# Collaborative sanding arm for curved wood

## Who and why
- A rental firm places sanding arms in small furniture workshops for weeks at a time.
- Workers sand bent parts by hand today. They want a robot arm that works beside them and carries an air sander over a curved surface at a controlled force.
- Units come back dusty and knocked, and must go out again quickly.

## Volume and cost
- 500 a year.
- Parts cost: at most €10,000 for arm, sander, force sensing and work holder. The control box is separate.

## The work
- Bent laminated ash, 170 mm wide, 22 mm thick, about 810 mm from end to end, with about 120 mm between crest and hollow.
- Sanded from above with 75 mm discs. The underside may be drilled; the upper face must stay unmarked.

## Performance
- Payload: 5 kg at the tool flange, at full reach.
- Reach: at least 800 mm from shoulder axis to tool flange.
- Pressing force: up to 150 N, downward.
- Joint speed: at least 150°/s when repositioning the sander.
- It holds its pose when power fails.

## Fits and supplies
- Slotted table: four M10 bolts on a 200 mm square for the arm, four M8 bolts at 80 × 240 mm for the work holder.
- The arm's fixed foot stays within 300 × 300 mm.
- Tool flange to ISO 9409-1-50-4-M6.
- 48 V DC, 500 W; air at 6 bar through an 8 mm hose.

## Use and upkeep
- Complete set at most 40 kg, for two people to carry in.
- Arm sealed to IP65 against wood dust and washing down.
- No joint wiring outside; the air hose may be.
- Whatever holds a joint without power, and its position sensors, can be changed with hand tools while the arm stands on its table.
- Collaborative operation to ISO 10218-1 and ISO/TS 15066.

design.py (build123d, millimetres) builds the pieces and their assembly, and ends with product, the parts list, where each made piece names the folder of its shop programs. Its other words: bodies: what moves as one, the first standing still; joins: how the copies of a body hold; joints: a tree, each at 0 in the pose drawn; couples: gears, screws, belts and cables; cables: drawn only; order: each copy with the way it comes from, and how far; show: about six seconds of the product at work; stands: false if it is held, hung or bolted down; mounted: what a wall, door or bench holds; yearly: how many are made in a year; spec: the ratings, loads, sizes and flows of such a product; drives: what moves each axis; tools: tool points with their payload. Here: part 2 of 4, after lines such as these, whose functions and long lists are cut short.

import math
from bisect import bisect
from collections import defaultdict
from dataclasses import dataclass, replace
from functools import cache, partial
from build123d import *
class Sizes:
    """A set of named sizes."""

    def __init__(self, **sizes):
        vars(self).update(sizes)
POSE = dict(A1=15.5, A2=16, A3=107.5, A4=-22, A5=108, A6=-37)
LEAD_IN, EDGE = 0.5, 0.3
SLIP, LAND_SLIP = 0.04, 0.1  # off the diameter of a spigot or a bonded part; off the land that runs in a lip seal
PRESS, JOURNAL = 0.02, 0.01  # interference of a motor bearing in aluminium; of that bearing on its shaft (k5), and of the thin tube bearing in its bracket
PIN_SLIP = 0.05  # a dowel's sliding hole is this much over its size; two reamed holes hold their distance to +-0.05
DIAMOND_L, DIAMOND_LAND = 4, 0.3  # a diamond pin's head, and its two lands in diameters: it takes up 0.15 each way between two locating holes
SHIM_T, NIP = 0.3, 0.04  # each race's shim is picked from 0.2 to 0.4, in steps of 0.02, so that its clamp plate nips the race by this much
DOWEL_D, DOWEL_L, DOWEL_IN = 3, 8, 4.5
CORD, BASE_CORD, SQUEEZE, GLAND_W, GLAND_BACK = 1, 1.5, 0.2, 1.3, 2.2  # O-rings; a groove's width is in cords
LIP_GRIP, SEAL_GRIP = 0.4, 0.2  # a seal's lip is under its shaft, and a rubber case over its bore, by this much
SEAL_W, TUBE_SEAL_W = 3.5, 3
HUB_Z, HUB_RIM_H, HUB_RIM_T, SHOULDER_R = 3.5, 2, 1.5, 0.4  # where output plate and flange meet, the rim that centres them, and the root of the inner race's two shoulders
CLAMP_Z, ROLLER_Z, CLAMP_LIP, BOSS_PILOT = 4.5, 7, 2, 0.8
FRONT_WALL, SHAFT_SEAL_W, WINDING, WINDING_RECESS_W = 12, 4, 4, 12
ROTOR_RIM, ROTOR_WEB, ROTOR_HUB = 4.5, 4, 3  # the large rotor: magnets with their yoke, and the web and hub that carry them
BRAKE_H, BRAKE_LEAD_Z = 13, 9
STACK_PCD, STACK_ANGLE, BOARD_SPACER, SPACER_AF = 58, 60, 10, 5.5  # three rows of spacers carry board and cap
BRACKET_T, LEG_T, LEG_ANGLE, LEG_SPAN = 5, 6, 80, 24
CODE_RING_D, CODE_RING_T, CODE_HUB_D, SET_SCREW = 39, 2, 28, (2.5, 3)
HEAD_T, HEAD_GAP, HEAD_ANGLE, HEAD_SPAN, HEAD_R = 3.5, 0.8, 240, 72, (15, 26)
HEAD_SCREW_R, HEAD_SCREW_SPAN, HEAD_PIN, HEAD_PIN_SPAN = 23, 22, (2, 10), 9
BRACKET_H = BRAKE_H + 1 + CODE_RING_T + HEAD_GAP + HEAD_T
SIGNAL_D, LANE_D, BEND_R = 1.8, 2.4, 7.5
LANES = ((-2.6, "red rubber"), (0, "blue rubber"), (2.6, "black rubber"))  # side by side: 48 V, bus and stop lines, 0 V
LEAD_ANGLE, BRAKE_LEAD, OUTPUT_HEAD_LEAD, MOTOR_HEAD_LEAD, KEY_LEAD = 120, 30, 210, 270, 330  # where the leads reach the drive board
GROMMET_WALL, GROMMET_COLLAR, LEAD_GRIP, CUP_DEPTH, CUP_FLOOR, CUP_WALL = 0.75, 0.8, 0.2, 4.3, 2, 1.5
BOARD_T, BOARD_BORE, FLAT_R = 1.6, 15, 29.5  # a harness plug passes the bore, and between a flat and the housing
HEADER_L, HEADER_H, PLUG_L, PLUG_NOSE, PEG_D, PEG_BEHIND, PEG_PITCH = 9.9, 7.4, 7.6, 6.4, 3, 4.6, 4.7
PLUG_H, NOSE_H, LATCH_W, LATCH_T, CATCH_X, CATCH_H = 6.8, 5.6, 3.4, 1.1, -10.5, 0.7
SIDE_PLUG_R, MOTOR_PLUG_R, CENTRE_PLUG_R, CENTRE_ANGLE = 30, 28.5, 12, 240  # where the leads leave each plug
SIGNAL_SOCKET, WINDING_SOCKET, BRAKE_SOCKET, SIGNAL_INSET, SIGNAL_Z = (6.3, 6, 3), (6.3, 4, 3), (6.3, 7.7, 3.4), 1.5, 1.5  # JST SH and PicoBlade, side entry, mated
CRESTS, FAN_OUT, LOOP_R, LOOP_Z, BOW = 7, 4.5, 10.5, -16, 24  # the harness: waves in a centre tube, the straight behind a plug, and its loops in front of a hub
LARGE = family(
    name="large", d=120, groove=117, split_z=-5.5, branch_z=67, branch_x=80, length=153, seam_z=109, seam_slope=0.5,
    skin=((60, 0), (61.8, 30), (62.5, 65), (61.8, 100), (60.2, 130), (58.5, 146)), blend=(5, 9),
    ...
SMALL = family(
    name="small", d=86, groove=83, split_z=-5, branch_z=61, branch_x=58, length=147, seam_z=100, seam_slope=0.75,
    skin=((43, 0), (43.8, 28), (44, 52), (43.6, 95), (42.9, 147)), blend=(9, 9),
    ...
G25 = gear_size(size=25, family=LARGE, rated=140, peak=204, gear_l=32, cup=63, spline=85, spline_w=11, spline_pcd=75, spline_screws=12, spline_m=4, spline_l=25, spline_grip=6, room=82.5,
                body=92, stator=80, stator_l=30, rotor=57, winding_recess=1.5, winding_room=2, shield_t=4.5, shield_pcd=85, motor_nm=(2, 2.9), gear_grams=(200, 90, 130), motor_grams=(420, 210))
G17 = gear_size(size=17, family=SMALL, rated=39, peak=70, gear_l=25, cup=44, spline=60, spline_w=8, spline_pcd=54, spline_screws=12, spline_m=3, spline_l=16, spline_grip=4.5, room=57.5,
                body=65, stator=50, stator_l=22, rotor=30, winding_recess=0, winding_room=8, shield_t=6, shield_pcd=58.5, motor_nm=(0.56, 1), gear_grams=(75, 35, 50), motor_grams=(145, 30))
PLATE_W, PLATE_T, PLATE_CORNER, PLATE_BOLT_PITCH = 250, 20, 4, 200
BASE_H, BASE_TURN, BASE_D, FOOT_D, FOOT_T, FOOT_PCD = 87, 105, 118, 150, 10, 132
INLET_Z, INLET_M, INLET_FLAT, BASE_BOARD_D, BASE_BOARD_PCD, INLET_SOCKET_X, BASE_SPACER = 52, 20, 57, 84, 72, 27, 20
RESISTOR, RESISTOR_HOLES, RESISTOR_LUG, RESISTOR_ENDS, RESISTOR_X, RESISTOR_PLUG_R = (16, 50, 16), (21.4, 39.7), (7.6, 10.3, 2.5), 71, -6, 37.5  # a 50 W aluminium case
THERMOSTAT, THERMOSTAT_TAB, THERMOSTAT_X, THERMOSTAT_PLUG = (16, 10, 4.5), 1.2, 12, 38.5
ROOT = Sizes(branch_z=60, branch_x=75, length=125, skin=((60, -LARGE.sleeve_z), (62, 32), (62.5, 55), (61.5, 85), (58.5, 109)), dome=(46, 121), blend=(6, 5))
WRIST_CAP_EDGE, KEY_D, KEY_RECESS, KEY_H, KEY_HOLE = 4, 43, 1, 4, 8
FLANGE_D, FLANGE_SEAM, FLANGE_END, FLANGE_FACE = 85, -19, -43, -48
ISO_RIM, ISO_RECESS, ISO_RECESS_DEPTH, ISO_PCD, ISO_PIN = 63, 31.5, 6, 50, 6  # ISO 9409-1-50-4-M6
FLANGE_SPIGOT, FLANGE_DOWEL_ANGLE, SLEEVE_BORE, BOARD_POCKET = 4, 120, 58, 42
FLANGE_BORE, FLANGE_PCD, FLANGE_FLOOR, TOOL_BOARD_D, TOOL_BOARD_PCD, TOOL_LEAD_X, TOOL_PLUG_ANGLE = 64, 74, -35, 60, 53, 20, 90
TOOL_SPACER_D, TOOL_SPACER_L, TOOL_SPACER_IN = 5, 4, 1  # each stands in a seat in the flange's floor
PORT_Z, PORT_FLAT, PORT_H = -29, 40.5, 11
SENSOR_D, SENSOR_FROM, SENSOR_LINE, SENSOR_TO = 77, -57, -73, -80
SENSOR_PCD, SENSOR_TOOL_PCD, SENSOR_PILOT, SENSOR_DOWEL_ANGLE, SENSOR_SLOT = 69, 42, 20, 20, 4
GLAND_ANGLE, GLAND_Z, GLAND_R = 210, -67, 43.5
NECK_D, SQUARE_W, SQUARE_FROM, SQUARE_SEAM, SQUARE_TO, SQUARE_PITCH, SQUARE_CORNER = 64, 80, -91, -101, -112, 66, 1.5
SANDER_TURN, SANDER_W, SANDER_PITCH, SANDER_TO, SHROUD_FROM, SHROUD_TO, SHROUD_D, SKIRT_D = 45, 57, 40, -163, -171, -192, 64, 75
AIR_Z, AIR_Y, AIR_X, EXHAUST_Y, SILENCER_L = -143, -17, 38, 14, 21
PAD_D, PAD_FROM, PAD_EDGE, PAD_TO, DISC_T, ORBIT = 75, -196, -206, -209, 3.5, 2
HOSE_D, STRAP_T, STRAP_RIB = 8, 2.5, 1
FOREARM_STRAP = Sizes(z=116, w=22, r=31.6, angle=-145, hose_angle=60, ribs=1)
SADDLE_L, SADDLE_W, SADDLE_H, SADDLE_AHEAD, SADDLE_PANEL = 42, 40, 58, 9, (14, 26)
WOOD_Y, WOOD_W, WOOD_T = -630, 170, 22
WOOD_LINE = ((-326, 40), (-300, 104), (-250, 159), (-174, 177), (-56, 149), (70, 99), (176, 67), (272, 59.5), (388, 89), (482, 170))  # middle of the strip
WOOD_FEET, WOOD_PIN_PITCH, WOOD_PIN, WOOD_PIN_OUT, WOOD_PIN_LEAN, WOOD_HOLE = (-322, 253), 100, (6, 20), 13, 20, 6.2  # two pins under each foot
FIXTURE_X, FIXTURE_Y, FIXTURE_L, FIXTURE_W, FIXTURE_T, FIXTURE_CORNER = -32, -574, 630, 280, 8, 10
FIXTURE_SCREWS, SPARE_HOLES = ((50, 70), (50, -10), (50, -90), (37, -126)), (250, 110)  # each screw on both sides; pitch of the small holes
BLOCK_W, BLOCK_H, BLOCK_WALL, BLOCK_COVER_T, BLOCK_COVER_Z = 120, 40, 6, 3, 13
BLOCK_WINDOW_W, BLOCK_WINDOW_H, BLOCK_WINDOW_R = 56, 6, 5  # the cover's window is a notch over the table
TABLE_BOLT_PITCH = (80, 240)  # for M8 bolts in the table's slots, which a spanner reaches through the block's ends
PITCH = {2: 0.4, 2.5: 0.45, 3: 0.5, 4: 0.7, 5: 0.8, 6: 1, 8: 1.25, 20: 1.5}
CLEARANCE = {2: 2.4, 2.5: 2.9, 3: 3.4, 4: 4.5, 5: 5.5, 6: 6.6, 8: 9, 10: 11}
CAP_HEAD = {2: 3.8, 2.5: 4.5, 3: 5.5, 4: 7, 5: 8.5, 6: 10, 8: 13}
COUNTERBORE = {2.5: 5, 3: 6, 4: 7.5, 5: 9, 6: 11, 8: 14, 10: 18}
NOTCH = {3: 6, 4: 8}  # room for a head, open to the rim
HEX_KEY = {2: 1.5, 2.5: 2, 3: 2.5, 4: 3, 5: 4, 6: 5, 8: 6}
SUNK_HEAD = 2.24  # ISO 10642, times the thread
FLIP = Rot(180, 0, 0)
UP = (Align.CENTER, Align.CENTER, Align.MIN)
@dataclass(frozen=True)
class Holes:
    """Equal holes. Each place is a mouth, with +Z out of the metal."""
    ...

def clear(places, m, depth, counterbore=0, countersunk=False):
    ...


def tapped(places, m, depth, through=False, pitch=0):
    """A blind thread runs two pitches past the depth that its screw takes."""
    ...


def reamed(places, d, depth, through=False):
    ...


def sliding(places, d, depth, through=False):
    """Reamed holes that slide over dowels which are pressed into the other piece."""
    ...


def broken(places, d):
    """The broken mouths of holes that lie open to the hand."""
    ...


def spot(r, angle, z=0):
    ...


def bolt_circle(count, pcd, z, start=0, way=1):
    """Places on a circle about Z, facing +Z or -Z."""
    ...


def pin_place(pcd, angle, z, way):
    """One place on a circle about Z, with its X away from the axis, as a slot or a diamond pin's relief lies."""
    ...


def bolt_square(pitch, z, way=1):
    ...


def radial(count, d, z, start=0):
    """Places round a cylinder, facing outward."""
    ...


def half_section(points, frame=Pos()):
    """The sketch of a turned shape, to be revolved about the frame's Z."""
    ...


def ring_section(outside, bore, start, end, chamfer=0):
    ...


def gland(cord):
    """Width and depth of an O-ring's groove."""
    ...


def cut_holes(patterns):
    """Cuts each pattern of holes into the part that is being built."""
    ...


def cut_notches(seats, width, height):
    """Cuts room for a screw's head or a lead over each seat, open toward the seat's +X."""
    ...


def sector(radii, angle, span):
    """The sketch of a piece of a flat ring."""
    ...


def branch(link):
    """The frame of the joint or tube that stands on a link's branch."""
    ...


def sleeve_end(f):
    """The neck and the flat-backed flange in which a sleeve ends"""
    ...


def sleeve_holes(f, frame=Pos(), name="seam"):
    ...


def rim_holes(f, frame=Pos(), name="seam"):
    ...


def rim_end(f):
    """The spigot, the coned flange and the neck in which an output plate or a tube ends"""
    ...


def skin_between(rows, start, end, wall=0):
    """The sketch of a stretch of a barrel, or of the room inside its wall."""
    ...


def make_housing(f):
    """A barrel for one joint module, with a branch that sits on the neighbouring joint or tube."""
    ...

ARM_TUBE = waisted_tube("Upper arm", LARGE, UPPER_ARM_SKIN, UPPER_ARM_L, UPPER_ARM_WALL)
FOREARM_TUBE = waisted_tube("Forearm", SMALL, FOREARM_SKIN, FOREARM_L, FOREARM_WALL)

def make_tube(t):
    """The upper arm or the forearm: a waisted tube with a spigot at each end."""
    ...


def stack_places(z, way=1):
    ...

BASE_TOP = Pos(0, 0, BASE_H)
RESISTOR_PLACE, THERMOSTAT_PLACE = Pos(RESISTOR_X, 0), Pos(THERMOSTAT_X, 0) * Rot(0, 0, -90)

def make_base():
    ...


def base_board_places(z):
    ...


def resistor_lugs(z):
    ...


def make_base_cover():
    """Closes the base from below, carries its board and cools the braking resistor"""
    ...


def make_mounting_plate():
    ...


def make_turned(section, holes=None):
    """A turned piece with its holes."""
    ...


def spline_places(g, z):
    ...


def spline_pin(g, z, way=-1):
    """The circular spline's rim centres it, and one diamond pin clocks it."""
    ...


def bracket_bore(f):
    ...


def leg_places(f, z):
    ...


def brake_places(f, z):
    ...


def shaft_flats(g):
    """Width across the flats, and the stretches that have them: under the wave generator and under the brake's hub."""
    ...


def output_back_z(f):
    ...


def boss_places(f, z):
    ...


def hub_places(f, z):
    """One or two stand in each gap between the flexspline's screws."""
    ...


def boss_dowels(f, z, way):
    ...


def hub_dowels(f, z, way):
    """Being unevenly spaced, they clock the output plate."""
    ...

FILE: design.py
def output_flange_section(f):
    """Runs in the inner race, between the flexspline and the output plate. Its front is flat, so the race's shoulder is solid with it and the plate backs it."""
    tube, back, rim = f.tube_bearing[1], output_back_z(f), f.shoulder - SLIP
    return [(tube, HUB_Z, EDGE), (rim, HUB_Z, LEAD_IN), (rim, ROLLER_Z, EDGE), (f.roller[0], ROLLER_Z), (f.roller[0], back, LEAD_IN), (tube, back, EDGE)]


def output_flange_holes(f):
    thick = output_back_z(f) - HUB_Z
    return {"flexspline screws": clear(boss_places(f, HUB_Z), f.boss_m, thick, f.boss_m + 0.3),
            "plate screws": tapped(hub_places(f, HUB_Z), f.hub_m, thick, through=True),
            "plate dowels": reamed(hub_dowels(f, HUB_Z, -1), DOWEL_D, DOWEL_IN),
            "flexspline dowels": sliding(boss_dowels(f, output_back_z(f), 1), f.boss_pin[0], f.boss_pin_in + 0.3)}


def make_race_seat(section, holes, shoulder_z):
    """A turned piece whose shoulder for the inner race has a round root."""
    with BuildPart() as seat:
        revolve(half_section(section), Axis.Z)
        fillet(seat.edges().filter_by(GeomType.CIRCLE).filter_by_position(Axis.Z, shoulder_z - 0.1, shoulder_z + 0.1).sort_by(SortBy.RADIUS)[0], SHOULDER_R)
        cut_holes(holes)
    return seat.part


def make_output_flange(f):
    return make_race_seat(output_flange_section(f), output_flange_holes(f), ROLLER_Z)


def inner_lip_z(f):
    return ROLLER_Z + f.roller[2] + SHIM_T - NIP


def inner_clamp_section(f):
    """Its lip springs on the inner race, with 8 kN in a large joint and 4 in a small one, so that the rated load doesn't lift the race off its shoulder."""
    front = output_back_z(f)
    lip, boss = inner_lip_z(f), front + f.clamp_t
    return [(f.shaft_bore, front, EDGE), (f.roller[0] - SLIP, front, LEAD_IN), (f.roller[0] - SLIP, lip), (f.shoulder, lip), (f.shoulder, boss + BOSS_PILOT, EDGE),
            (f.boss, boss + BOSS_PILOT, EDGE), (f.boss, boss), (f.shaft_bore, boss)]


def inner_clamp_holes(f):
    front, thick = output_back_z(f), f.clamp_t
    return {"flexspline screws": clear(boss_places(f, front), f.boss_m, thick), "flexspline dowels": sliding(boss_dowels(f, front, -1), f.boss_pin[0], thick, through=True)}


def make_inner_clamp(f):
    return make_race_seat(inner_clamp_section(f), inner_clamp_holes(f), inner_lip_z(f))


def outer_clamp_section(f):
    race = f.roller[1]
    return [(race - 6, CLAMP_Z, EDGE), (f.mouth - 0.5, CLAMP_Z, EDGE), (f.mouth - 0.5, f.clamp_z, EDGE), (race + SLIP, f.clamp_z, EDGE), (race + SLIP, ROLLER_Z + NIP), (race - 6, ROLLER_Z + NIP)]


def outer_clamp_seats(f):
    return [Rot(0, 0, (k + 0.5) * 360 / f.mount_screws) * Pos(f.mount_pcd / 2, 0, CLAMP_Z + f.mount_m) * FLIP for k in range(f.mount_screws)]


def outer_clamp_holes(f):
    return {"module screws": clear(outer_clamp_seats(f), f.mount_m, f.clamp_z - CLAMP_Z - f.mount_m)}


def make_outer_clamp(f):
    """The screws' heads lie in notches, and the plate keeps its full thickness between them."""
    with BuildPart() as clamp:
        revolve(half_section(outer_clamp_section(f)), Axis.Z)
        cut_notches(outer_clamp_seats(f), NOTCH[f.mount_m], f.mount_m + 1)
        cut_holes(outer_clamp_holes(f))
    return clamp.part


def centre_tube_section(g):
    """Brings the output's angle to the rear encoder ring, and shields the leads from the rotor. The inner grease seal runs on its hardened and ground track."""
    f = g.family
    (d, bore), seat = f.tube, f.tube_bearing[1] - SLIP
    return [(bore, HUB_Z, EDGE), (seat, HUB_Z, EDGE), (seat, output_back_z(f)), (d, output_back_z(f), EDGE), (d, g.bracket_z + 0.5, EDGE), (seat, g.bracket_z + 0.5), (seat, g.tube_z, EDGE), (bore, g.tube_z, EDGE)]


def make_centre_tube(g):
    return make_turned(centre_tube_section(g))


def bracket_section(f):
    """A cup that stands on the rear shield, centred by its rim. Its floor holds the centre tube's bearing and both read heads."""
    seat, shoulder, bore, top = f.tube_bearing[2] - JOURNAL, f.tube_bearing[2] - 2, bracket_bore(f), BRACKET_H + BRACKET_T
    outside = bore + 2 * LEG_T
    return [(shoulder, BRACKET_H), (bore, BRACKET_H), (bore, 0, EDGE), (outside, 0, EDGE), (outside, top, EDGE), (seat, top, EDGE), (seat, BRACKET_H + 1), (shoulder, BRACKET_H + 1)]


def head_places(z, span=HEAD_SCREW_SPAN):
    return [Pos(spot(HEAD_SCREW_R, HEAD_ANGLE + side * span, z)) for side in (-1, 1)]


def bracket_holes(f):
    top = BRACKET_H + BRACKET_T
    return {"legs": clear(leg_places(f, top), 3, top), "spacers": tapped(stack_places(top), 3, BRACKET_T, through=True),
            "read heads": clear(head_places(top), 2, BRACKET_T), "head dowels": reamed(head_places(top, HEAD_PIN_SPAN), HEAD_PIN[0], BRACKET_T, through=True)}


def bracket_windows(f):
    """What is milled out of the cup's wall, which leaves three legs; the leads pass between them."""
    r = bracket_bore(f) / 2
    faces = [sector((r - LEG_T / 2, r + 1.5 * LEG_T), LEG_ANGLE + 60 + 120 * k, 120 - LEG_SPAN) for k in range(3)]
    return [face.fillet_2d(LEG_T - 0.5, face.vertices()) for face in faces]


def cut_flats(angles):
    """In a wrist, a flat lets the side plug pass down to the branch, and another lets the motor's lead lie in while the module goes through its pilot."""
    for angle in angles:
        split(bisect_by=Plane(spot(FLAT_R, angle), z_dir=spot(1, angle)), keep=Keep.BOTTOM)


def make_encoder_bracket(f):
    with BuildPart() as bracket:
        revolve(half_section(bracket_section(f)), Axis.Z)
        for window in bracket_windows(f):
            extrude(window, BRACKET_H, dir=(0, 0, 1), mode=Mode.SUBTRACT)
        cut_flats(f.flats)
        cut_holes(bracket_holes(f))
    return bracket.part


def output_plate_section(f):
    """Screwed to the output flange, which its rim centres; the lip seal runs on its land, and the next link is clamped to its flange."""
    bore, land, rim, top = f.tube[1], f.land - LAND_SLIP, f.shoulder + 2 * HUB_RIM_T, HUB_Z + HUB_RIM_H
    return [(bore, f.hub_seat, EDGE), (f.plate_bore, f.hub_seat), (f.plate_bore, f.band_z, EDGE), *rim_end(f), (land, 0), (land, HUB_Z, LEAD_IN),
            (rim, HUB_Z), (rim, top, EDGE), (f.shoulder, top, EDGE), (f.shoulder, HUB_Z), (bore, HUB_Z, EDGE)]


def output_plate_holes(f):
    return {"hub screws": clear(hub_places(f, f.hub_seat), f.hub_m, HUB_Z - f.hub_seat),
            "hub dowels": sliding(hub_dowels(f, HUB_Z, 1), DOWEL_D, DOWEL_L - DOWEL_IN + 0.5), **rim_holes(f)}


def make_output_plate(f):
    return make_turned(output_plate_section(f), output_plate_holes(f))


# ================================================================ boards
def make_board(d, *patterns, flats=()):
    """A round board. Each pattern is a diameter and the places of its holes."""
    with BuildPart() as board:
        with BuildSketch():
            Circle(d / 2)
            for hole, places in patterns:
                with Locations(*places):
                    Circle(hole / 2, mode=Mode.SUBTRACT)
        extrude(amount=BOARD_T)
        cut_flats(flats)
    return board.part


def tool_board_places(z):
    return bolt_circle(4, TOOL_BOARD_PCD, z, 20)


def harness_plugs(z):
    """Where the leads leave the side plug and the centre plug, along +X."""
    return [Pos(SIDE_PLUG_R, 0, z), Rot(0, 0, CENTRE_ANGLE) * Pos(CENTRE_PLUG_R, 0, z) * Rot(0, 0, 180)]


def motor_plug(z):
    return Rot(0, 0, LEAD_ANGLE) * Pos(MOTOR_PLUG_R, 0, z)


def signal_plug(f, angle, z):
    """The small plugs go in from the rim, on the upper side."""
    return Rot(0, 0, angle) * Pos(f.board_d / 2 - SIGNAL_INSET, 0, z)


def header_pegs(plug, count):
    return [plug * Pos(-PLUG_L - PEG_BEHIND, (k - (count - 1) / 2) * PEG_PITCH) for k in range(count)]


def make_drive_board(f):
    """The headers' pins stand 1.6 below it, and 2.1 clear of the output code ring."""
    pegs = [*header_pegs(motor_plug(0), 1), *(peg for plug in harness_plugs(0) for peg in header_pegs(plug, 2))]
    return make_board(f.board_d, (BOARD_BORE, [Pos()]), (3.2, stack_places(0)), (PEG_D, pegs), flats=f.flats[:1])


def resistor_plug(z):
    return Rot(0, 0, 180) * Pos(RESISTOR_PLUG_R, 0, z)


def thermostat_plug(z):
    return THERMOSTAT_PLACE * Pos(THERMOSTAT_PLUG, 0, z)


def make_base_board():
    return make_board(BASE_BOARD_D, (3.2, base_board_places(0)), (PEG_D, header_pegs(resistor_plug(0), 1)))


def tool_plug(z):
    return Rot(0, 0, TOOL_PLUG_ANGLE) * Pos(BEND_R - FAN_OUT, 0, z)


def make_tool_board():
    return make_board(TOOL_BOARD_D, (2.7, tool_board_places(0)), (PEG_D, header_pegs(tool_plug(0), 2)))


# ================================================================ bought parts of a joint module
def make_hub_grommet(f):
    """Lines the output plate's bore and grips the three leads, so that they twist only in the centre tube."""
    seat, collar, front = f.tube[1] + SEAL_GRIP, f.tube[1] + 3, f.hub_seat - GROMMET_COLLAR
    ways = Holes("drill", tuple(Pos(0, y, HUB_Z) for y, _ in LANES), LANE_D - LEAD_GRIP, HUB_Z - front)
    return make_turned([(0, front), (collar, front), (collar, f.hub_seat), (seat, f.hub_seat), (seat, HUB_Z, EDGE), (0, HUB_Z)], {"leads": ways})


def make_board_grommet():
    """A split cup in the drive board's bore, from the board's top downward. It goes in after the centre plug, and its floor grips the leads at the other end of their twist."""
    seat, collar, hollow, floor = BOARD_BORE + SEAL_GRIP, BOARD_BORE + 2 * GROMMET_COLLAR, BOARD_BORE - 2 * CUP_WALL, CUP_FLOOR - CUP_DEPTH
    ways = Holes("drill", tuple(Pos(0, y, floor) for y, _ in LANES), LANE_D - LEAD_GRIP, CUP_FLOOR)
    return make_turned([(0, -CUP_DEPTH), (BOARD_BORE - 1, -CUP_DEPTH), (BOARD_BORE + GROMMET_COLLAR, -BOARD_T), (seat, -BOARD_T), (seat, 0), (collar, 0), (collar, GROMMET_COLLAR),
                        (hollow, GROMMET_COLLAR, EDGE), (hollow, floor), (0, floor)], {"leads": ways})


def make_lead_grommet(lead, length):
    """Lines a lead's hole in the rear shield, from its mouth downward."""
    bore, seat, collar = lead.d + 0.1, lead.hole + SEAL_GRIP, lead.hole + GROMMET_COLLAR
    return make_turned([(bore, -length), (seat, -length, EDGE), (seat, 0), (collar, 0), (collar, GROMMET_COLLAR), (bore, GROMMET_COLLAR)])


def make_o_ring(bore, cord):
    with BuildPart() as ring:
        Torus((bore + cord) / 2, cord / 2)
    return ring.part


def make_ring(outside, bore, start, end, chamfer=0):
    return make_turned(ring_section(outside, bore, start, end, chamfer))


def make_bearing_ring(bore, outside, width, inner, share=0.32, edge=EDGE):
    track = bore + (outside - bore) * share + 0.1 * (not inner)
    raceway = [(track, 0), (track, 0.4 * width), (track - 0.2 * width, 0.5 * width), (track, 0.6 * width), (track, width)]
    back = bore if inner else outside
    return make_turned([(back, 0, edge), *raceway, (back, width, edge)])


def make_lip_seal(shaft, seat, width):
    bore, outside = shaft - LIP_GRIP, seat + SEAL_GRIP
    return make_turned([(bore, 0), (outside, 0), (outside, width, EDGE), (outside - 2, width), (outside - 2, 1.2), (bore + 2.4, 1.2), (bore + 1.6, width - 0.5), (bore, width - 0.5)])


def make_circular_spline(g):
    front = g.gear_z - g.spline_w
    holes = {"screws": clear(spline_places(g, front), g.spline_m, g.spline_w), "pin": reamed([spline_pin(g, front)], DOWEL_D, DOWEL_L - DIAMOND_L)}
    return make_turned(ring_section(g.spline - SLIP, g.cup + 0.4, front, g.gear_z, EDGE), holes)


def flexspline_holes(g):
    f = g.family
    return {"screws": tapped(boss_places(f, g.boss_z), f.boss_m, f.boss_t, through=True),
            "dowels": reamed(boss_dowels(f, g.boss_z, -1), f.boss_pin[0], f.boss_pin[1] - f.boss_pin_in - f.clamp_t)}


def make_flexspline(g):
    f, floor, end = g.family, g.boss_z + BOSS_PILOT + 1, g.gear_z - 1
    return make_turned([(f.shaft_bore, g.boss_z), (f.boss - SLIP, g.boss_z, EDGE), (f.boss - SLIP, floor), (g.cup, floor, 1), (g.cup, end), (g.cup - 1.2, end), (g.cup - 1.2, floor + 0.6, 0.7),
                        (f.boss - SLIP, floor + 0.6), (f.boss - SLIP, g.boss_z + f.boss_t), (f.shaft_bore, g.boss_z + f.boss_t)], flexspline_holes(g))


def make_hub(outside, g, start, end):
    """A hub whose bore has the two flats of the rotor shaft."""
    with BuildPart() as hub:
        with BuildSketch(Plane.XY.offset(start)):
            Circle(outside / 2)
        extrude(amount=end - start)
        with BuildSketch(Plane.XY.offset(start)):
            Circle((g.family.shaft[0] - 1) / 2)
            Rectangle(outside, shaft_flats(g)[0], mode=Mode.INTERSECT)
        extrude(amount=end - start, mode=Mode.SUBTRACT)
    return hub.part


def tube_seal_z(g):
    return shaft_flats(g)[1][0][0] - TUBE_SEAL_W - 1


def make_wave_generator(g):
    """Its nose holds the seal on the centre tube, and its bore has a lead-in for the flats."""
    (start, end), bore = shaft_flats(g)[1][0], g.family.shaft[0] - 1
    with BuildPart() as generator:
        add(make_hub(g.cup - 1.5, g, start, end))
        revolve(half_section([(bore, start), (bore, tube_seal_z(g), EDGE), (bore + 5, tube_seal_z(g), EDGE), (bore + 5, start)]), Axis.Z)
        revolve(half_section([(0, end), (bore - 0.1, end), (bore - 2.1, end - 1), (0, end - 1)]), Axis.Z, mode=Mode.SUBTRACT)
    return generator.part


def make_stator(g):
    """The laminated stack, with a potted winding head at each end. A PT1000 is potted in the rear one."""
    start, end, d, head = g.stator_z, g.stator_z + g.stator_l, g.stator - SLIP, g.stator - 4
    return make_turned([(g.rotor + 1, start, 0.8), (head, start, 1.5), (head, start + WINDING), (d, start + WINDING), (d, end - WINDING), (head, end - WINDING), (head, end, 1.5), (g.rotor + 1, end, 0.8)])


def make_rotor(g):
    """The magnets overhang the stack by 1 at each end. The small rotor is a plain ring; the large one is a rim on a web and a hub, and reaches over the rear shield's boss."""
    bore, start, end = g.family.shaft[0] + 3, g.stator_z + WINDING - 1, g.stator_z + g.stator_l - WINDING + 1
    if g is G17:
        return make_ring(g.rotor, bore, start, end, EDGE)
    hub, rim, hub_end, (front, rear) = bore + 2 * ROTOR_HUB, g.rotor - 2 * ROTOR_RIM, g.rear_bearing_z - 1, ((start + end + side * ROTOR_WEB) / 2 for side in (-1, 1))
    return make_turned([(bore, g.rotor_z, EDGE), (hub, g.rotor_z, EDGE), (hub, front), (rim, front), (rim, start), (g.rotor, start, EDGE),
                        (g.rotor, end, EDGE), (rim, end), (rim, rear), (hub, rear), (hub, hub_end, EDGE), (bore, hub_end, EDGE)])


def brake_holes(f):
    return {"screws": clear(brake_places(f, BRAKE_H), 2.5, BRAKE_H, 2.7)}


def make_brake_body(f):
    return make_turned(ring_section(f.brake - SLIP, f.shaft[0] + 8, 0, BRAKE_H, EDGE), brake_holes(f))


def make_brake_hub(f):
    """It slides on the shaft's flats, and the motor code ring keeps it there."""
    return make_hub(f.shaft[0] + 7.6, G25 if f is LARGE else G17, 0.5, BRAKE_H + 0.9)


def set_screw_place(r, z):
    return Pos(r, 0, z) * Rot(0, 90, 0)


def code_ring(f, on_motor):
    """Each ring is a disc with a hub toward the bracket, and in the hub a set screw: bore, heights of disc and hub, and that of the screw."""
    if on_motor:
        return Sizes(bore=f.shaft[0] - 3, disc=(0, CODE_RING_T), hub=CODE_RING_T + HEAD_T, screw_z=CODE_RING_T + 1.5)
    z = HEAD_T + HEAD_GAP
    return Sizes(bore=f.tube_bearing[1], disc=(z + CODE_RING_T, z), hub=HEAD_GAP, screw_z=z - 1.5)


def code_ring_holes(f, on_motor):
    c = code_ring(f, on_motor)
    return {"set screw": tapped([set_screw_place(CODE_HUB_D / 2, c.screw_z)], SET_SCREW[0], (CODE_HUB_D - c.bore) / 2 + 0.3, through=True)}


def make_code_ring(f, on_motor):
    """The motor's stops on a shoulder of its shaft. The output's has a nose, which stops on the inner ring of the centre tube's bearing."""
    c = code_ring(f, on_motor)
    nose = [(c.bore, c.hub)] if on_motor else [(c.bore + 1.8, c.hub), (c.bore + 1.8, 0), (c.bore, 0)]
    return make_turned([(c.bore, c.disc[0]), (CODE_RING_D, c.disc[0]), (CODE_RING_D, c.disc[1]), (CODE_HUB_D, c.disc[1]), (CODE_HUB_D, c.hub), *nose], code_ring_holes(f, on_motor))


def read_head_holes(with_threads):
    screws = tapped(head_places(HEAD_T), 2, HEAD_T, through=True) if with_threads else clear(head_places(HEAD_T), 2, HEAD_T)
    return {"screws": screws, "dowels": sliding(head_places(HEAD_T, HEAD_PIN_SPAN), HEAD_PIN[0], HEAD_T, through=True)}


def make_read_head(with_threads):
    with BuildPart() as head:
        extrude(sector(HEAD_R, HEAD_ANGLE, HEAD_SPAN), HEAD_T, dir=(0, 0, 1))
        cut_holes(read_head_holes(with_threads))
    return head.part


def spacer_hole(length):
    return Holes("drill", (Pos(0, 0, length),), 3, min(length - 1.5, 11), through=False)


def make_spacer(length, stud):
    """A hexagon spacer, M3 stud below and M3 thread above."""
    with BuildPart() as spacer:
        with BuildSketch():
            RegularPolygon(SPACER_AF / 2, 6, major_radius=False)
        extrude(amount=length)
        Cylinder(1.5, stud, align=(Align.CENTER, Align.CENTER, Align.MAX))
        cut_holes({"thread": spacer_hole(length)})
    return spacer.part


UPRIGHT = Pos(HEADER_H / 2, 0, HEADER_L + PLUG_L) * Rot(0, -90, 0)  # the plug in an upright header


def plug_width(ways):
    return 1.5 * ways + 0.85


def make_socket(ways, upright=False):
    """A Micro-Fit header, with the catch for its plug's latch. The leads leave a right-angled one's plug at the origin, along +X."""
    frame = UPRIGHT if upright else Pos()
    with BuildPart() as socket:
        with Locations(frame * Pos(-PLUG_L - HEADER_L / 2, 0, HEADER_H / 2)):
            Box(HEADER_L, plug_width(ways) + 3.3, HEADER_H)
        with Locations(frame * Pos(-PLUG_L, 0, HEADER_H / 2)):
            Box(2 * PLUG_NOSE, plug_width(ways) - 0.9, NOSE_H + 0.1, mode=Mode.SUBTRACT)
        with BuildSketch(Plane(frame * Plane.XZ.location)):
            Polygon((CATCH_X, HEADER_H), (CATCH_X + 2.5, HEADER_H), (CATCH_X + 0.8, HEADER_H + CATCH_H), (CATCH_X, HEADER_H + CATCH_H), align=None)
        extrude(amount=0.7, both=True)
    return socket.part


def make_plug(ways):
    """A Micro-Fit plug, whose latch rocks on a web. The leads leave at the origin, along +X."""
    back, hook, under, tip, barb = (HEADER_H + PLUG_H) / 2, HEADER_H + 0.2, HEADER_H + 1.3, CATCH_X - 2, CATCH_X - 0.05
    with BuildPart() as plug:
        with Locations((-PLUG_L / 2, 0, HEADER_H / 2)):
            Box(PLUG_L, plug_width(ways), PLUG_H)
        with Locations((-PLUG_L - PLUG_NOSE / 2, 0, HEADER_H / 2)):
            Box(PLUG_NOSE, plug_width(ways) - 1, NOSE_H)
        with BuildSketch(Plane.XZ):
            Polygon((-4, back), (-3, back), (-3, under), (0, under), (0, under + LATCH_T), (tip, under + LATCH_T), (tip, under), (barb - 0.6, hook), (barb, hook), (barb, under), (-4, under), align=None)
        extrude(amount=LATCH_W / 2, both=True)
    return plug.part


def make_signal_socket(size):
    """A keyed side-entry socket with its plug. The lead leaves at the origin, along +X."""
    length, width, height = size
    with BuildPart() as socket:
        with Locations((-length / 2 - 1, 0)):
            Box(length - 2, width, height, align=UP)
        with Locations((-1, 0, SIGNAL_Z)):
            Box(2, min(width - 1, 5), 2.6)
    return socket.part


def make_resistor():
    """Wire-wound in an aluminium case, with two lugs, and a terminal at each end."""
    with BuildPart() as resistor:
        Box(*RESISTOR, align=UP)
        chamfer(resistor.edges().filter_by(Axis.Y).group_by(Axis.Z)[-1], 3)
        with Locations(*resistor_lugs(0)):
            Box(*RESISTOR_LUG, align=UP)
            Hole(CLEARANCE[3] / 2)
        with Locations(*resistor_lugs(RESISTOR_LUG[2])):
            Cylinder(COUNTERBORE[3] / 2, RESISTOR[2], align=UP, mode=Mode.SUBTRACT)
        with Locations(Pos(0, 0, RESISTOR[2] / 2) * Rot(90, 0, 0)):
            Cylinder(1.5, RESISTOR_ENDS)
    return resistor.part


def make_thermostat():
    """Its tab's hole lies at the origin, and its leads leave along +X."""
    length, width, height = THERMOSTAT
    with BuildPart() as thermostat:
        Box(8, width, THERMOSTAT_TAB, align=UP)
        Hole(CLEARANCE[3] / 2)
        with Locations((length / 2 + 2, 0)):
            Box(length - 4, width, height, align=UP)
    return thermostat.part


def make_screw(standard, m, length):
    head = {"ISO4762": [(0, m), (CAP_HEAD[m], m, 0.1 * m), (CAP_HEAD[m], 0), (m, 0)],
            "ISO7380": [(0, 0.55 * m), (0.8 * m, 0.55 * m), (1.7 * m, 0.22 * m), (1.9 * m, 0.08 * m), (1.9 * m, 0), (m, 0)],
            "ISO10642": [(0, 0), (SUNK_HEAD * m, 0), (m, (1 - SUNK_HEAD) * m / 2)],
            "ISO4026": [(0, 0), (m, 0)]}[standard]
    with BuildPart() as screw:
        revolve(half_section([*head, (m, -length, 0.1 * m), (0, -length)]), Axis.Z)
        with BuildSketch(Plane.XY.offset(head[0][1])):
            RegularPolygon(HEX_KEY[m] / 2 * {"ISO4762": 1, "ISO4026": 0.65}.get(standard, 0.8), 6, major_radius=False)
        extrude(amount=-0.4 * m, mode=Mode.SUBTRACT)
    return screw.part


def make_pin(d, length):
    return make_turned([(0, 0), (d, 0, 0.1 * d), (d, length, 0.1 * d), (0, length)])


def make_diamond_pin(d, length):
    """The head, from z = 0, bears on two lands along Y and is relieved along X. The round shank is pressed in."""
    land = DIAMOND_LAND * d
    with BuildPart() as pin:
        revolve(half_section([(0, 0), (d - SLIP, 0, 0.15 * d), (d - SLIP, DIAMOND_L), (d, DIAMOND_L), (d, length, 0.1 * d), (0, length)]), Axis.Z)
        with BuildSketch():
            Circle(d)
            Polygon((land, 0), (0, d), (-land, 0), (0, -d), align=None, mode=Mode.SUBTRACT)
        extrude(amount=DIAMOND_L, mode=Mode.SUBTRACT)
    return pin.part


# ================================================================ flange and tool
def flange_places(z):
    return bolt_circle(6, FLANGE_PCD, z, 30, -1)


def flange_dowel(z, way):
    return bolt_circle(1, FLANGE_PCD, z, FLANGE_DOWEL_ANGLE, way)


def flange_sleeve_section():
    f, end = SMALL, FLANGE_SEAM - FLANGE_SPIGOT
    return [(SLEEVE_BORE, end, EDGE), (FLANGE_BORE - SLIP, end, LEAD_IN), (FLANGE_BORE - SLIP, FLANGE_SEAM), (FLANGE_D, FLANGE_SEAM, EDGE), (FLANGE_D, f.sleeve_z, EDGE),
            *sleeve_end(f), (f.spigot, f.split_z, LEAD_IN), (f.spigot, f.ledge_z), (SLEEVE_BORE, f.ledge_z)]


def flange_sleeve_holes():
    return {"flange screws": tapped(flange_places(FLANGE_SEAM), 3, 5), "flange dowel": sliding(flange_dowel(FLANGE_SEAM, -1), DOWEL_D, DOWEL_L - DOWEL_IN + 0.5), **sleeve_holes(SMALL)}


def make_flange_sleeve():
    return make_turned(flange_sleeve_section(), flange_sleeve_holes())


def tool_flange_section():
    """Rim, recess and face to ISO 9409-1-50-4-M6."""
    floor, (width, depth) = FLANGE_FACE + ISO_RECESS_DEPTH, gland(CORD)
    step = FLANGE_BORE + 2 * width
    return [(0, floor), (ISO_RECESS, floor), (ISO_RECESS, FLANGE_FACE, LEAD_IN), (ISO_RIM, FLANGE_FACE, LEAD_IN), (ISO_RIM, FLANGE_END), (FLANGE_D, FLANGE_END, LEAD_IN),
            (FLANGE_D, FLANGE_SEAM, EDGE), (step, FLANGE_SEAM), (step, FLANGE_SEAM - depth), (FLANGE_BORE, FLANGE_SEAM - depth, EDGE),
            (FLANGE_BORE, FLANGE_FLOOR), (BOARD_POCKET, FLANGE_FLOOR), (BOARD_POCKET, FLANGE_FLOOR - 3), (0, FLANGE_FLOOR - 3)]


def iso_places(z):
    return bolt_circle(4, ISO_PCD, z, 45, -1)


PORT = Pos(PORT_FLAT, 0, PORT_Z) * Rot(0, 90, 0)


def tool_flange_holes():
    return {"tool screws": tapped(iso_places(FLANGE_FACE), 6, 7),
            "tool pin": reamed(bolt_circle(1, ISO_PCD, FLANGE_FACE, 0, -1), ISO_PIN, 6),
            "flange screws": clear(flange_places(FLANGE_END), 3, FLANGE_SEAM - FLANGE_END, 4),
            "flange dowel": reamed(flange_dowel(FLANGE_SEAM, 1), DOWEL_D, DOWEL_IN),
            "board screws": replace(tapped(tool_board_places(FLANGE_FLOOR), 2.5, 5.5), counterbore=(TOOL_SPACER_D + 0.2, TOOL_SPACER_IN)),
            "socket": tapped([PORT], 8, PORT_FLAT - FLANGE_BORE / 2 + 0.3, through=True, pitch=1)}


def make_tool_flange():
    with BuildPart() as flange:
        revolve(half_section(tool_flange_section()), Axis.Z)
        with Locations(PORT):
            Box(PORT_H, FLANGE_D, 5, align=UP, mode=Mode.SUBTRACT)
        cut_holes(tool_flange_holes())
    return flange.part


def sensor_places(z):
    return bolt_circle(4, SENSOR_PCD, z, 0, -1)


def sensor_dowel(z, way):
    """A pilot centres each face of the force sensor, and a dowel in a radial slot clocks it."""
    return [pin_place(SENSOR_PCD, SENSOR_DOWEL_ANGLE, z, way)]


def tool_dowel(z, way, turn=0):
    return [pin_place(SENSOR_TOOL_PCD, turn, z, way)]


def sensor_adapter_section():
    """Its spigot fits the flange's ISO 9409 recess. Its pin is pressed in here, and slides in the flange's H7 hole."""
    return [(SENSOR_PILOT, SENSOR_FROM, LEAD_IN), (SENSOR_D, SENSOR_FROM, LEAD_IN), (SENSOR_D, FLANGE_FACE - 2, 1), (ISO_RIM, FLANGE_FACE - 2), (ISO_RIM, FLANGE_FACE),
            (ISO_RECESS - SLIP, FLANGE_FACE), (ISO_RECESS - SLIP, FLANGE_FACE + 4, LEAD_IN), (SENSOR_PILOT, FLANGE_FACE + 4, EDGE)]


def sensor_adapter_holes():
    thick = FLANGE_FACE - SENSOR_FROM
    return {"tool screws": clear(iso_places(SENSOR_FROM), 6, thick, countersunk=True),
            "tool pin": reamed(bolt_circle(1, ISO_PCD, SENSOR_FROM, 0, -1), ISO_PIN, thick, through=True),
            "sensor screws": tapped(sensor_places(SENSOR_FROM), 3, thick - 2, through=True),
            "sensor dowel": reamed(sensor_dowel(SENSOR_FROM, -1), DOWEL_D, DOWEL_IN)}


def make_sensor_adapter():
    return make_turned(sensor_adapter_section(), sensor_adapter_holes())


def force_sensor_holes():
    return {"sensor screws": clear(sensor_places(SENSOR_TO), 3, SENSOR_FROM - SENSOR_TO, 9),
            "tool screws": tapped(bolt_circle(4, SENSOR_TOOL_PCD, SENSOR_TO, 45, -1), 5, 7)}

def make_force_sensor():
    """Six-axis sensor, with its dust seam, two lamps, the gland for its lead and the boss over its electronics."""
    with BuildPart() as sensor:
        revolve(half_section([(0, SENSOR_TO + 2.5), (SENSOR_PILOT, SENSOR_TO + 2.5), (SENSOR_PILOT, SENSOR_TO), (SENSOR_D, SENSOR_TO, 1), (SENSOR_D, SENSOR_LINE - 1), (SENSOR_D - 2, SENSOR_LINE - 1),
                              (SENSOR_D - 2, SENSOR_LINE + 1), (SENSOR_D, SENSOR_LINE + 1), (SENSOR_D, SENSOR_FROM, EDGE), (SENSOR_PILOT - SLIP, SENSOR_FROM),
                              (SENSOR_PILOT - SLIP, SENSOR_FROM + 2, EDGE), (0, SENSOR_FROM + 2)]), Axis.Z)
        with Locations(*radial(1, SENSOR_D - 4, SENSOR_LINE + 8, -105)):
            Box(13, 20, 5, align=UP)
        with Locations(*radial(1, 2 * (GLAND_R - 6), GLAND_Z, GLAND_ANGLE)):
            Cylinder(4, 6, align=UP)
        with Locations(*radial(1, SENSOR_D - 2, GLAND_Z, -5), *radial(1, SENSOR_D - 2, GLAND_Z, 5)):
            Cylinder(1.8, 1.5, align=UP)
        with BuildSketch(*sensor_dowel(SENSOR_FROM, 1), *tool_dowel(SENSOR_TO, -1)):
            SlotOverall(SENSOR_SLOT, DOWEL_D + PIN_SLIP)
        extrude(amount=DOWEL_IN - DOWEL_L - 0.5, mode=Mode.SUBTRACT)
        cut_holes(force_sensor_holes())
    return sensor.part


def square_sketch(z):
    face = Face.make_rect(SQUARE_W, SQUARE_W, Plane.XY.offset(z))
    return face.fillet_2d(SQUARE_CORNER, face.vertices())


def tool_plate_holes():
    return {"sensor screws": clear(bolt_circle(4, SENSOR_TOOL_PCD, SQUARE_SEAM, 0, -1), 5, SENSOR_TO - SQUARE_SEAM, 8),
            "corner screws": clear(bolt_square(SQUARE_PITCH, SQUARE_FROM), 5, SQUARE_FROM - SQUARE_SEAM),
            "pilot": reamed([Pos(0, 0, SQUARE_SEAM) * FLIP], SENSOR_PILOT, 4),
            "sensor dowel": reamed(tool_dowel(SENSOR_TO, 1, -SANDER_TURN), DOWEL_D, DOWEL_IN)}


def make_tool_plate():
    """The upper square plate, with the round neck that stands on the force sensor."""
    with BuildPart() as plate:
        extrude(square_sketch(SQUARE_SEAM), SQUARE_FROM - SQUARE_SEAM)
        for d, top in ((NECK_D, SENSOR_TO), (SENSOR_PILOT - SLIP, SENSOR_TO + 2)):
            with BuildSketch(Plane.XY.offset(SQUARE_FROM)):
                Circle(d / 2)
            extrude(amount=top - SQUARE_FROM)
        chamfer(plate.edges().sort_by(Axis.Z)[-1], EDGE)
        cut_holes(tool_plate_holes())
    return plate.part


def sander_plate_holes():
    thick = SQUARE_SEAM - SQUARE_TO
    return {"sander screws": clear(bolt_square(SANDER_PITCH, SQUARE_SEAM), 5, thick, 5.5), "corner screws": tapped(bolt_square(SQUARE_PITCH, SQUARE_TO, -1), 5, thick, through=True)}


def make_sander_plate():
    with BuildPart() as plate:
        extrude(square_sketch(SQUARE_TO), SQUARE_SEAM - SQUARE_TO)
        with BuildSketch(Plane.XY.offset(SQUARE_SEAM)):
            Circle((SENSOR_PILOT - SLIP) / 2)
        extrude(amount=2)
        chamfer(plate.edges().sort_by(Axis.Z)[-1], EDGE)
        cut_holes(sander_plate_holes())
    return plate.part


AIR_PORT = Pos(AIR_X, AIR_Y, AIR_Z) * Rot(0, 90, 0)
SPINDLE_D, SPINDLE_TOP, PAD_SHAFT_D, PAD_SHAFT_L, WEIGHT_R, WEIGHT_H = 30, -150, 14, 16, 20, 5.5


def sander_holes():
    return {"plate screws": tapped(bolt_square(SANDER_PITCH, SQUARE_TO), 5, 7), "air inlet": tapped([AIR_PORT], 10, 7, pitch=1)}


def make_sander_body():
    """The air motor's square case, with a cross of grooves in three sides, the inlet boss, the silencer and the round shroud."""
    half = SANDER_W / 2
    with BuildPart() as body:
        with BuildSketch(Plane.XY.offset(SANDER_TO)):
            RectangleRounded(SANDER_W, SANDER_W, 2)
        extrude(amount=SQUARE_TO - SANDER_TO)
        revolve(half_section([(0, SANDER_TO), (SANDER_W + 4, SANDER_TO), (1.5 * SANDER_W, SANDER_TO + 9), (1.5 * SANDER_W, SQUARE_TO), (0, SQUARE_TO)]), Axis.Z, mode=Mode.INTERSECT)
        revolve(half_section([(0, SHROUD_TO + 7), (SKIRT_D - 12, SHROUD_TO + 7), (SKIRT_D - 4, SHROUD_TO), (SKIRT_D, SHROUD_TO), (SKIRT_D, SHROUD_TO + 2), (SHROUD_D + 3, SHROUD_TO + 9),
                              (SHROUD_D + 2, SHROUD_FROM, 1.5), (SANDER_W, SHROUD_FROM), (SANDER_W - 2, SANDER_TO + 1), (0, SANDER_TO + 1)]), Axis.Z)
        for side in (90, 180, 270):
            with Locations(*radial(1, SANDER_W, SQUARE_TO - 24, side)):
                Box(1.2, SANDER_W, 1.2, mode=Mode.SUBTRACT)
                Box(SQUARE_TO - SANDER_TO + 3, 1.2, 1.2, mode=Mode.SUBTRACT)
        with BuildSketch(Plane.YZ.offset(half - 1)):
            with Locations(((AIR_Y + EXHAUST_Y) / 2, AIR_Z)):
                SlotCenterToCenter(EXHAUST_Y - AIR_Y, 21)
        extrude(amount=AIR_X - half + 1)
        with Locations(Pos(AIR_X, EXHAUST_Y, AIR_Z) * Rot(0, 90, 0)):
            Cylinder(9.5, SILENCER_L, align=UP)
        with BuildSketch(Plane.YZ.offset(AIR_X + SILENCER_L)):
            with Locations((EXHAUST_Y, AIR_Z)):
                Circle(0.9)
                for r, count in ((3.4, 6), (6.8, 12)):
                    with PolarLocations(r, count):
                        Circle(0.9)
        extrude(amount=-2, mode=Mode.SUBTRACT)
        with Locations(*(Pos(half, y, SQUARE_TO - 5) * Rot(0, 90, 0) for y in (-21, -11, 11, 21))):
            Cylinder(2, 6, mode=Mode.SUBTRACT)
        revolve(half_section(ring_section(SPINDLE_D + 0.2, 0, SHROUD_TO, SPINDLE_TOP + 0.1)), Axis.Z, mode=Mode.SUBTRACT)
        cut_holes(sander_holes())
    return body.part


def make_sander_spindle():
    """It carries the pad's shaft off centre, in a bearing. Opposite stands a weight, which balances the 130 g mm of pad and shaft."""
    with BuildPart() as spindle:
        revolve(half_section(ring_section(SPINDLE_D, 0, PAD_FROM + 0.5, SPINDLE_TOP)), Axis.Z)
        extrude(sector((SPINDLE_D / 2 - 1, WEIGHT_R), 180, 180).moved(Pos(0, 0, PAD_FROM + 0.5)), WEIGHT_H, dir=(0, 0, 1))
        with Locations((ORBIT, 0, PAD_FROM)):
            Cylinder(PAD_SHAFT_D / 2 + 0.05, PAD_SHAFT_L + 0.1, align=UP, mode=Mode.SUBTRACT)
    return spindle.part


def pad_shaft_holes():
    return {"pad": tapped([Pos(0, 0, PAD_FROM) * FLIP], 6, 10)}


def make_pad_shaft():
    return make_turned(ring_section(PAD_SHAFT_D, 0, PAD_FROM, PAD_FROM + PAD_SHAFT_L), pad_shaft_holes())


def make_sander_pad():
    return make_turned([(0, PAD_TO), (PAD_D, PAD_TO), (PAD_D, PAD_EDGE), (PAD_D - 20, PAD_FROM), (6, PAD_FROM), (6, PAD_FROM + 10, LEAD_IN), (0, PAD_FROM + 10)])


def make_sanding_disc():
    return make_ring(PAD_D - 1, 0, PAD_TO - DISC_T, PAD_TO)


def make_air_fitting():
    with BuildPart() as fitting:
        with BuildSketch():
            RegularPolygon(7.5, 6, major_radius=False)
        extrude(amount=8)
        revolve(half_section([(0, -7), (10, -7, LEAD_IN), (10, 4), (14, 4), (14, 13, 1.5), (0, 13)]), Axis.Z)
        Hole(2.5)
    return fitting.part


def make_tool_socket():
    """M8 socket with the sensor's plug screwed on."""
    return make_turned([(0, -8), (8, -8, LEAD_IN), (8, 0), (10, 0), (10, 2), (8, 2), (8, 3), (9.5, 3), (9.5, 10, 1), (0, 10)])


def make_base_socket():
    """M23 hybrid socket for the arm's cable, on an M20 x 1.5 thread"""
    return make_turned([(0, -9), (INLET_M, -9, 1), (INLET_M, 0), (25, 0), (25, 6, LEAD_IN), (23, 6), (23, 22, LEAD_IN), (20, 22), (20, 10), (0, 10)])


def make_guide_key():
    """A flat key that frees the arm for guiding by hand."""
    return make_turned([(0, -3), (KEY_HOLE - 1, -3), (KEY_HOLE - 1, 0), (KEY_D, 0), (KEY_D, KEY_H - 1, 1), (KEY_D - 12, KEY_H - 1), (KEY_D - 14, KEY_H), (0, KEY_H)])


def saddle_sketch():
    face = Face.make_rect(SADDLE_H - 20, SADDLE_W).moved(Pos((SADDLE_H + 20) / 2, 0))
    return face.fillet_2d(5, face.vertices())


def make_hose_saddle():
    """A rubber block on the forearm, which holds the strap open for the hose to slide. A panel is sunk into its end."""
    with BuildPart() as saddle:
        extrude(saddle_sketch().moved(Pos(0, 0, SADDLE_AHEAD)), SADDLE_L / 2, both=True)
        with BuildSketch(Plane.XY.offset(SADDLE_AHEAD + SADDLE_L / 2)):
            with Locations((SADDLE_H - 3 - SADDLE_PANEL[0] / 2, 0)):
                RectangleRounded(*SADDLE_PANEL, 2)
        extrude(amount=-1.5, mode=Mode.SUBTRACT)
        revolve(skin_between(FOREARM_TUBE.rows, FOREARM_STRAP.z - SADDLE_L, FOREARM_STRAP.z + SADDLE_L).moved(Pos(0, 0, -FOREARM_STRAP.z)), Axis.Z, mode=Mode.SUBTRACT)
    return saddle.part


def hose_under(strap, z=0):
    return spot(strap.r + HOSE_D / 2 + 1.5, strap.hose_angle, z)


def make_strap(strap):
    """A hook-and-loop strap, drawn taut round the tube and what it holds there."""
    hose = hose_under(strap)
    held = [(0, 0, strap.r), (hose.X, hose.Y, HOSE_D / 2 + 0.5)]
    if strap is FOREARM_STRAP:
        held += [(SADDLE_H - 5, side * (SADDLE_W / 2 - 5), 5) for side in (1, -1)]
    loop, pitch = lambda grow: taut_loop([(x, y, r + grow) for x, y, r in held]), strap.w / strap.ribs
    with BuildPart() as band:
        extrude(loop(STRAP_T - STRAP_RIB), strap.w / 2, both=True)
        for k in range(strap.ribs):
            extrude(loop(STRAP_T).moved(Pos(0, 0, (k + 0.5) * pitch - strap.w / 2)), (pitch - STRAP_RIB) / 2, both=True)
        extrude(loop(0), strap.w / 2, both=True, mode=Mode.SUBTRACT)
    return band.part


def taut_loop(circles):
    """The sketch that a band encloses as it runs clockwise round circles given as x, y and radius."""
    runs = []
    for (x0, y0, r0), (x1, y1, r1) in zip(circles, [*circles[1:], circles[0]]):
        angle = math.degrees(math.atan2(y1 - y0, x1 - x0) + math.acos((r0 - r1) / math.hypot(x1 - x0, y1 - y0)))
        runs.append((Vector(x0, y0) + spot(r0, angle), Vector(x1, y1) + spot(r1, angle)))
    edges = []
    for (start, end), (onward, _) in zip(runs, [*runs[1:], runs[0]]):
        edges += [Edge.make_line(start, end), Edge.make_tangent_arc(end, end - start, onward)]
    return Face(Wire(edges))


# ================================================================ the work and its fixture
FIXTURE_TOP = BLOCK_H + FIXTURE_T
FIXTURE, WOOD = Pos(FIXTURE_X, FIXTURE_Y, BLOCK_H), Pos(0, WOOD_Y, 0)
BLOCK_FRONT = BLOCK_COVER_T - FIXTURE_W / 2


def wood_pin_places(along):
    """From the strip's front edge. The pins all lean one way, so the work lifts off along them but can neither slide nor tip about a foot."""
    return [Pos(x, (WOOD_W + side * WOOD_PIN_PITCH) / 2, FIXTURE_TOP) * Rot(0, WOOD_PIN_LEAN, 0) * Pos(0, 0, along) for x in WOOD_FEET for side in (1, -1)]


def make_wood():
    middle = Edge.make_spline([Vector(x, 0, z) for x, z in WOOD_LINE])
    steps = [k / 40 for k in range(41)]
    top, under = (Edge.make_spline([middle @ t + (middle % t).cross(Vector(0, 1, 0)) * side * WOOD_T / 2 for t in steps]) for side in (1, -1))
    with BuildPart() as wood:
        extrude(Face(Wire([top, Edge.make_line(top @ 1, under @ 1), under, Edge.make_line(under @ 0, top @ 0)])), WOOD_W, dir=(0, 1, 0))
        split(bisect_by=Plane.XY.offset(FIXTURE_TOP), keep=Keep.TOP)
        cut_holes({"pins": Holes("drill", tuple(place * FLIP for place in wood_pin_places(-2)), WOOD_HOLE, WOOD_PIN_OUT + 3, through=False)})
    return wood.part


def block_places(z):
    return [Pos(side * x, y, z) for x, y in FIXTURE_SCREWS for side in (-1, 1)]


def fixture_plate_holes():
    from_wood = FIXTURE.inverse() * WOOD
    return {"screws": clear(block_places(FIXTURE_T), 5, FIXTURE_T, countersunk=True),
            "pins": reamed([from_wood * place for place in wood_pin_places(1.5)], WOOD_PIN[0], FIXTURE_T + 4, through=True),
            "spare holes": Holes("drill", tuple(Pos(0, 0, FIXTURE_T) * place for place in GridLocations(*SPARE_HOLES, 2, 3)), 4, FIXTURE_T)}


def fixture_plate_mouths():
    """Those on top, and those underneath, where the leaning pins' holes come out oval."""
    spare, slant = fixture_plate_holes()["spare holes"], math.cos(math.radians(WOOD_PIN_LEAN))
    pins = [Pos((FIXTURE.inverse() * WOOD * place).position) * FLIP for place in wood_pin_places(-FIXTURE_T / slant)]
    return ({"spare holes": broken(spare.places, spare.d)},
            {"spare holes": broken([place * Pos(0, 0, -FIXTURE_T) * FLIP for place in spare.places], spare.d), "pins": broken(pins, round(WOOD_PIN[0] / slant, 1))})


def make_fixture_blank():
    with BuildPart() as blank:
        with BuildSketch() as outline:
            Rectangle(FIXTURE_L, FIXTURE_W)
            chamfer(outline.vertices(), FIXTURE_CORNER)
        extrude(amount=FIXTURE_T)
    return blank.part


def make_fixture_plate():
    with BuildPart() as plate:
        add(make_fixture_blank())
        chamfer(plate.edges().filter_by(Plane.XY), EDGE)
        for holes in (fixture_plate_holes(), *fixture_plate_mouths()):
            cut_holes(holes)
    return plate.part


def block_cover_places(z):
    return [Pos(side * (BLOCK_W - BLOCK_WALL) / 2, BLOCK_COVER_Z - BLOCK_H / 2, z) for side in (1, -1)]


BLOCK_COVER = Pos(0, BLOCK_FRONT, BLOCK_H / 2) * Rot(90, 0, 0)


def fixture_block_holes():
    return {"screws": tapped(block_places(BLOCK_H), 5, BLOCK_WALL, through=True),
            "cover screws": tapped([BLOCK_COVER * place for place in block_cover_places(0)], 3, 5),
            "table bolts": clear([place * FLIP for place in GridLocations(*TABLE_BOLT_PITCH, 2, 2)], 8, BLOCK_WALL)}


def make_fixture_block():
    """A length of box tube under the fixture plate"""
    with BuildPart() as block:
        with BuildSketch(Plane(BLOCK_COVER)):
            Rectangle(BLOCK_W, BLOCK_H)
            Rectangle(BLOCK_W - 2 * BLOCK_WALL, BLOCK_H - 2 * BLOCK_WALL, mode=Mode.SUBTRACT)
        extrude(amount=BLOCK_FRONT - FIXTURE_W / 2)
        cut_holes(fixture_block_holes())
    return block.part


def block_cover_holes():
    return {"screws": clear(block_cover_places(BLOCK_COVER_T), 3, BLOCK_COVER_T)}


def make_block_cover():
    with BuildPart() as cover:
        with BuildSketch():
            Rectangle(BLOCK_W, BLOCK_H)
            with Locations((0, -BLOCK_H / 2)):
                RectangleRounded(BLOCK_WINDOW_W, 2 * BLOCK_WINDOW_H, BLOCK_WINDOW_R, mode=Mode.SUBTRACT)
        extrude(amount=BLOCK_COVER_T)
        cut_holes(block_cover_holes())
    return cover.part


BASE = Pos(0, 0, PLATE_T) * Rot(0, 0, BASE_TURN)
SEAT_1 = BASE * BASE_TOP
SHOULDER = SEAT_1 * Rot(0, 0, 90 + POSE["A1"])
SEAT_2 = SHOULDER * branch(LARGE)
ARM_ROOT = SEAT_2 * Rot(0, 0, 180 - POSE["A2"])
UPPER_ARM = ARM_ROOT * branch(LARGE)
ELBOW = UPPER_ARM * ARM_TUBE.ends[1] * branch(LARGE).inverse()
SEAT_3 = ELBOW * Rot(0, 0, 180 - POSE["A3"])
FOREARM_ROOT = SEAT_3 * FLIP
FOREARM = FOREARM_ROOT * branch(ROOT)
WRIST_1 = FOREARM * FOREARM_TUBE.ends[1] * branch(SMALL).inverse()
SEAT_4 = WRIST_1 * Rot(0, 0, 180 + POSE["A4"])
WRIST_2 = SEAT_4 * branch(SMALL).inverse()
SEAT_5 = WRIST_2 * Rot(0, 0, POSE["A5"])
WRIST_3 = SEAT_5 * branch(SMALL).inverse()
FLANGE = WRIST_3 * Rot(0, 0, 180 + POSE["A6"])
SANDER = FLANGE * Rot(0, 0, SANDER_TURN)

# ================================================================ pieces
MAKERS, PIECES = {}, {}
GREY, WHITE, BLUE, SILVER = "#a3aab8", "#f1f0f3", "#1f55b5", "#c9ccd6"
BRIGHT_SCREWS = ("Cap screw M5x20", "Button screw M3x8", "Sunk screw M5x16")  # stainless, where their heads show


def made(name, maker, material, finish):
    MAKERS[name] = maker
    PIECES[name] = {"folder": name.lower().replace(" ", "_"), "material": material, "finish": finish}


def bought(name, maker, sold_as, finish=None, grams=None, **more):
    MAKERS[name] = maker
    PIECES[name] = {key: value for key, value in dict(bought=sold_as, finish=finish, grams=grams, **more).items() if value}
    return name


def xyz(vector):
    return [round(v, 4) + 0 for v in vector]


def point(frame, x=0, y=0, z=0):
    return xyz((frame * Pos(x, y, z)).position)


def way(frame, x=0, y=0, z=1):
    return xyz(((frame * Pos(x, y, z)).position - frame.position).normalized())


def thread(male, d, start, end, pitch=0):
    return {"male": male, "d": d, "pitch": pitch or PITCH[d], "from": start, "to": end}


def threads_of(patterns):
    return [thread(False, h.d, point(p), point(p, z=-h.depth), h.pitch) for h in patterns.values() if h.kind == "tap" for p in h.places]


def screw(m, length, standard="ISO4762"):
    kind = {"ISO4762": "Cap screw", "ISO7380": "Button screw", "ISO10642": "Sunk screw", "ISO4026": "Set screw"}[standard]
    name = f"{kind} M{m}x{length}"
    return bought(name, partial(make_screw, standard, m, length), f"{standard} M{m}x{length}", "steel" if name in BRIGHT_SCREWS else None)


def dowel(d=DOWEL_D, length=DOWEL_L):
    return bought(f"Dowel {d}x{length}", partial(make_pin, d, length), f"ISO2338 {d}x{length}")


def diamond_pin(d=DOWEL_D, length=DOWEL_L):
    return bought(f"Diamond pin {d}x{length}", partial(make_diamond_pin, d, length), f"hardened diamond locating pin {d} x {length}, m6 shank", "steel")


def washer(kind, outside, bore, thick, sold_as):
    return bought(f"{kind} {bore:g}x{outside:g}", partial(make_ring, outside, bore, 0, thick), f"{sold_as} {bore:g} x {outside:g} x {thick}", "steel", material="spring steel")


def o_ring(bore, cord=CORD):
    return bought(f"O-ring {bore}x{cord}", partial(make_o_ring, bore, cord), f"ORING {bore}x{cord}")


def lead_grommet(lead, length):
    return bought(f"Lead grommet {lead.d:g}x{lead.hole:g}x{length:g}", partial(make_lead_grommet, lead, length), f"sleeve grommet for a {lead.hole:g} mm hole, {length:g} long", "black rubber", material="silicone")


def spacer(length, stud=6):
    threads = [thread(True, 3, [0, 0, 0], [0, 0, -stud]), thread(False, 3, [0, 0, length], [0, 0, length - spacer_hole(length).depth])]
    return bought(f"Spacer M3x{length}x{stud}", partial(make_spacer, length, stud), f"hexagon spacer M3 x {length}, male and female, stud {stud}", "zinc steel", threads=threads)


CAST, BAR, STRONG_BAR = "aluminium A356", "aluminium 6061-T6", "aluminium 7075-T6"
made("Mounting plate", make_mounting_plate, BAR, "aluminium")
made("Base", make_base, CAST, f"{SILVER} paint")
made("Base cover", make_base_cover, "aluminium 5052-H32", "aluminium")
made("Large housing", partial(make_housing, LARGE), CAST, f"{GREY} paint")
made("Upper arm", partial(make_tube, ARM_TUBE), CAST, f"{GREY} paint")
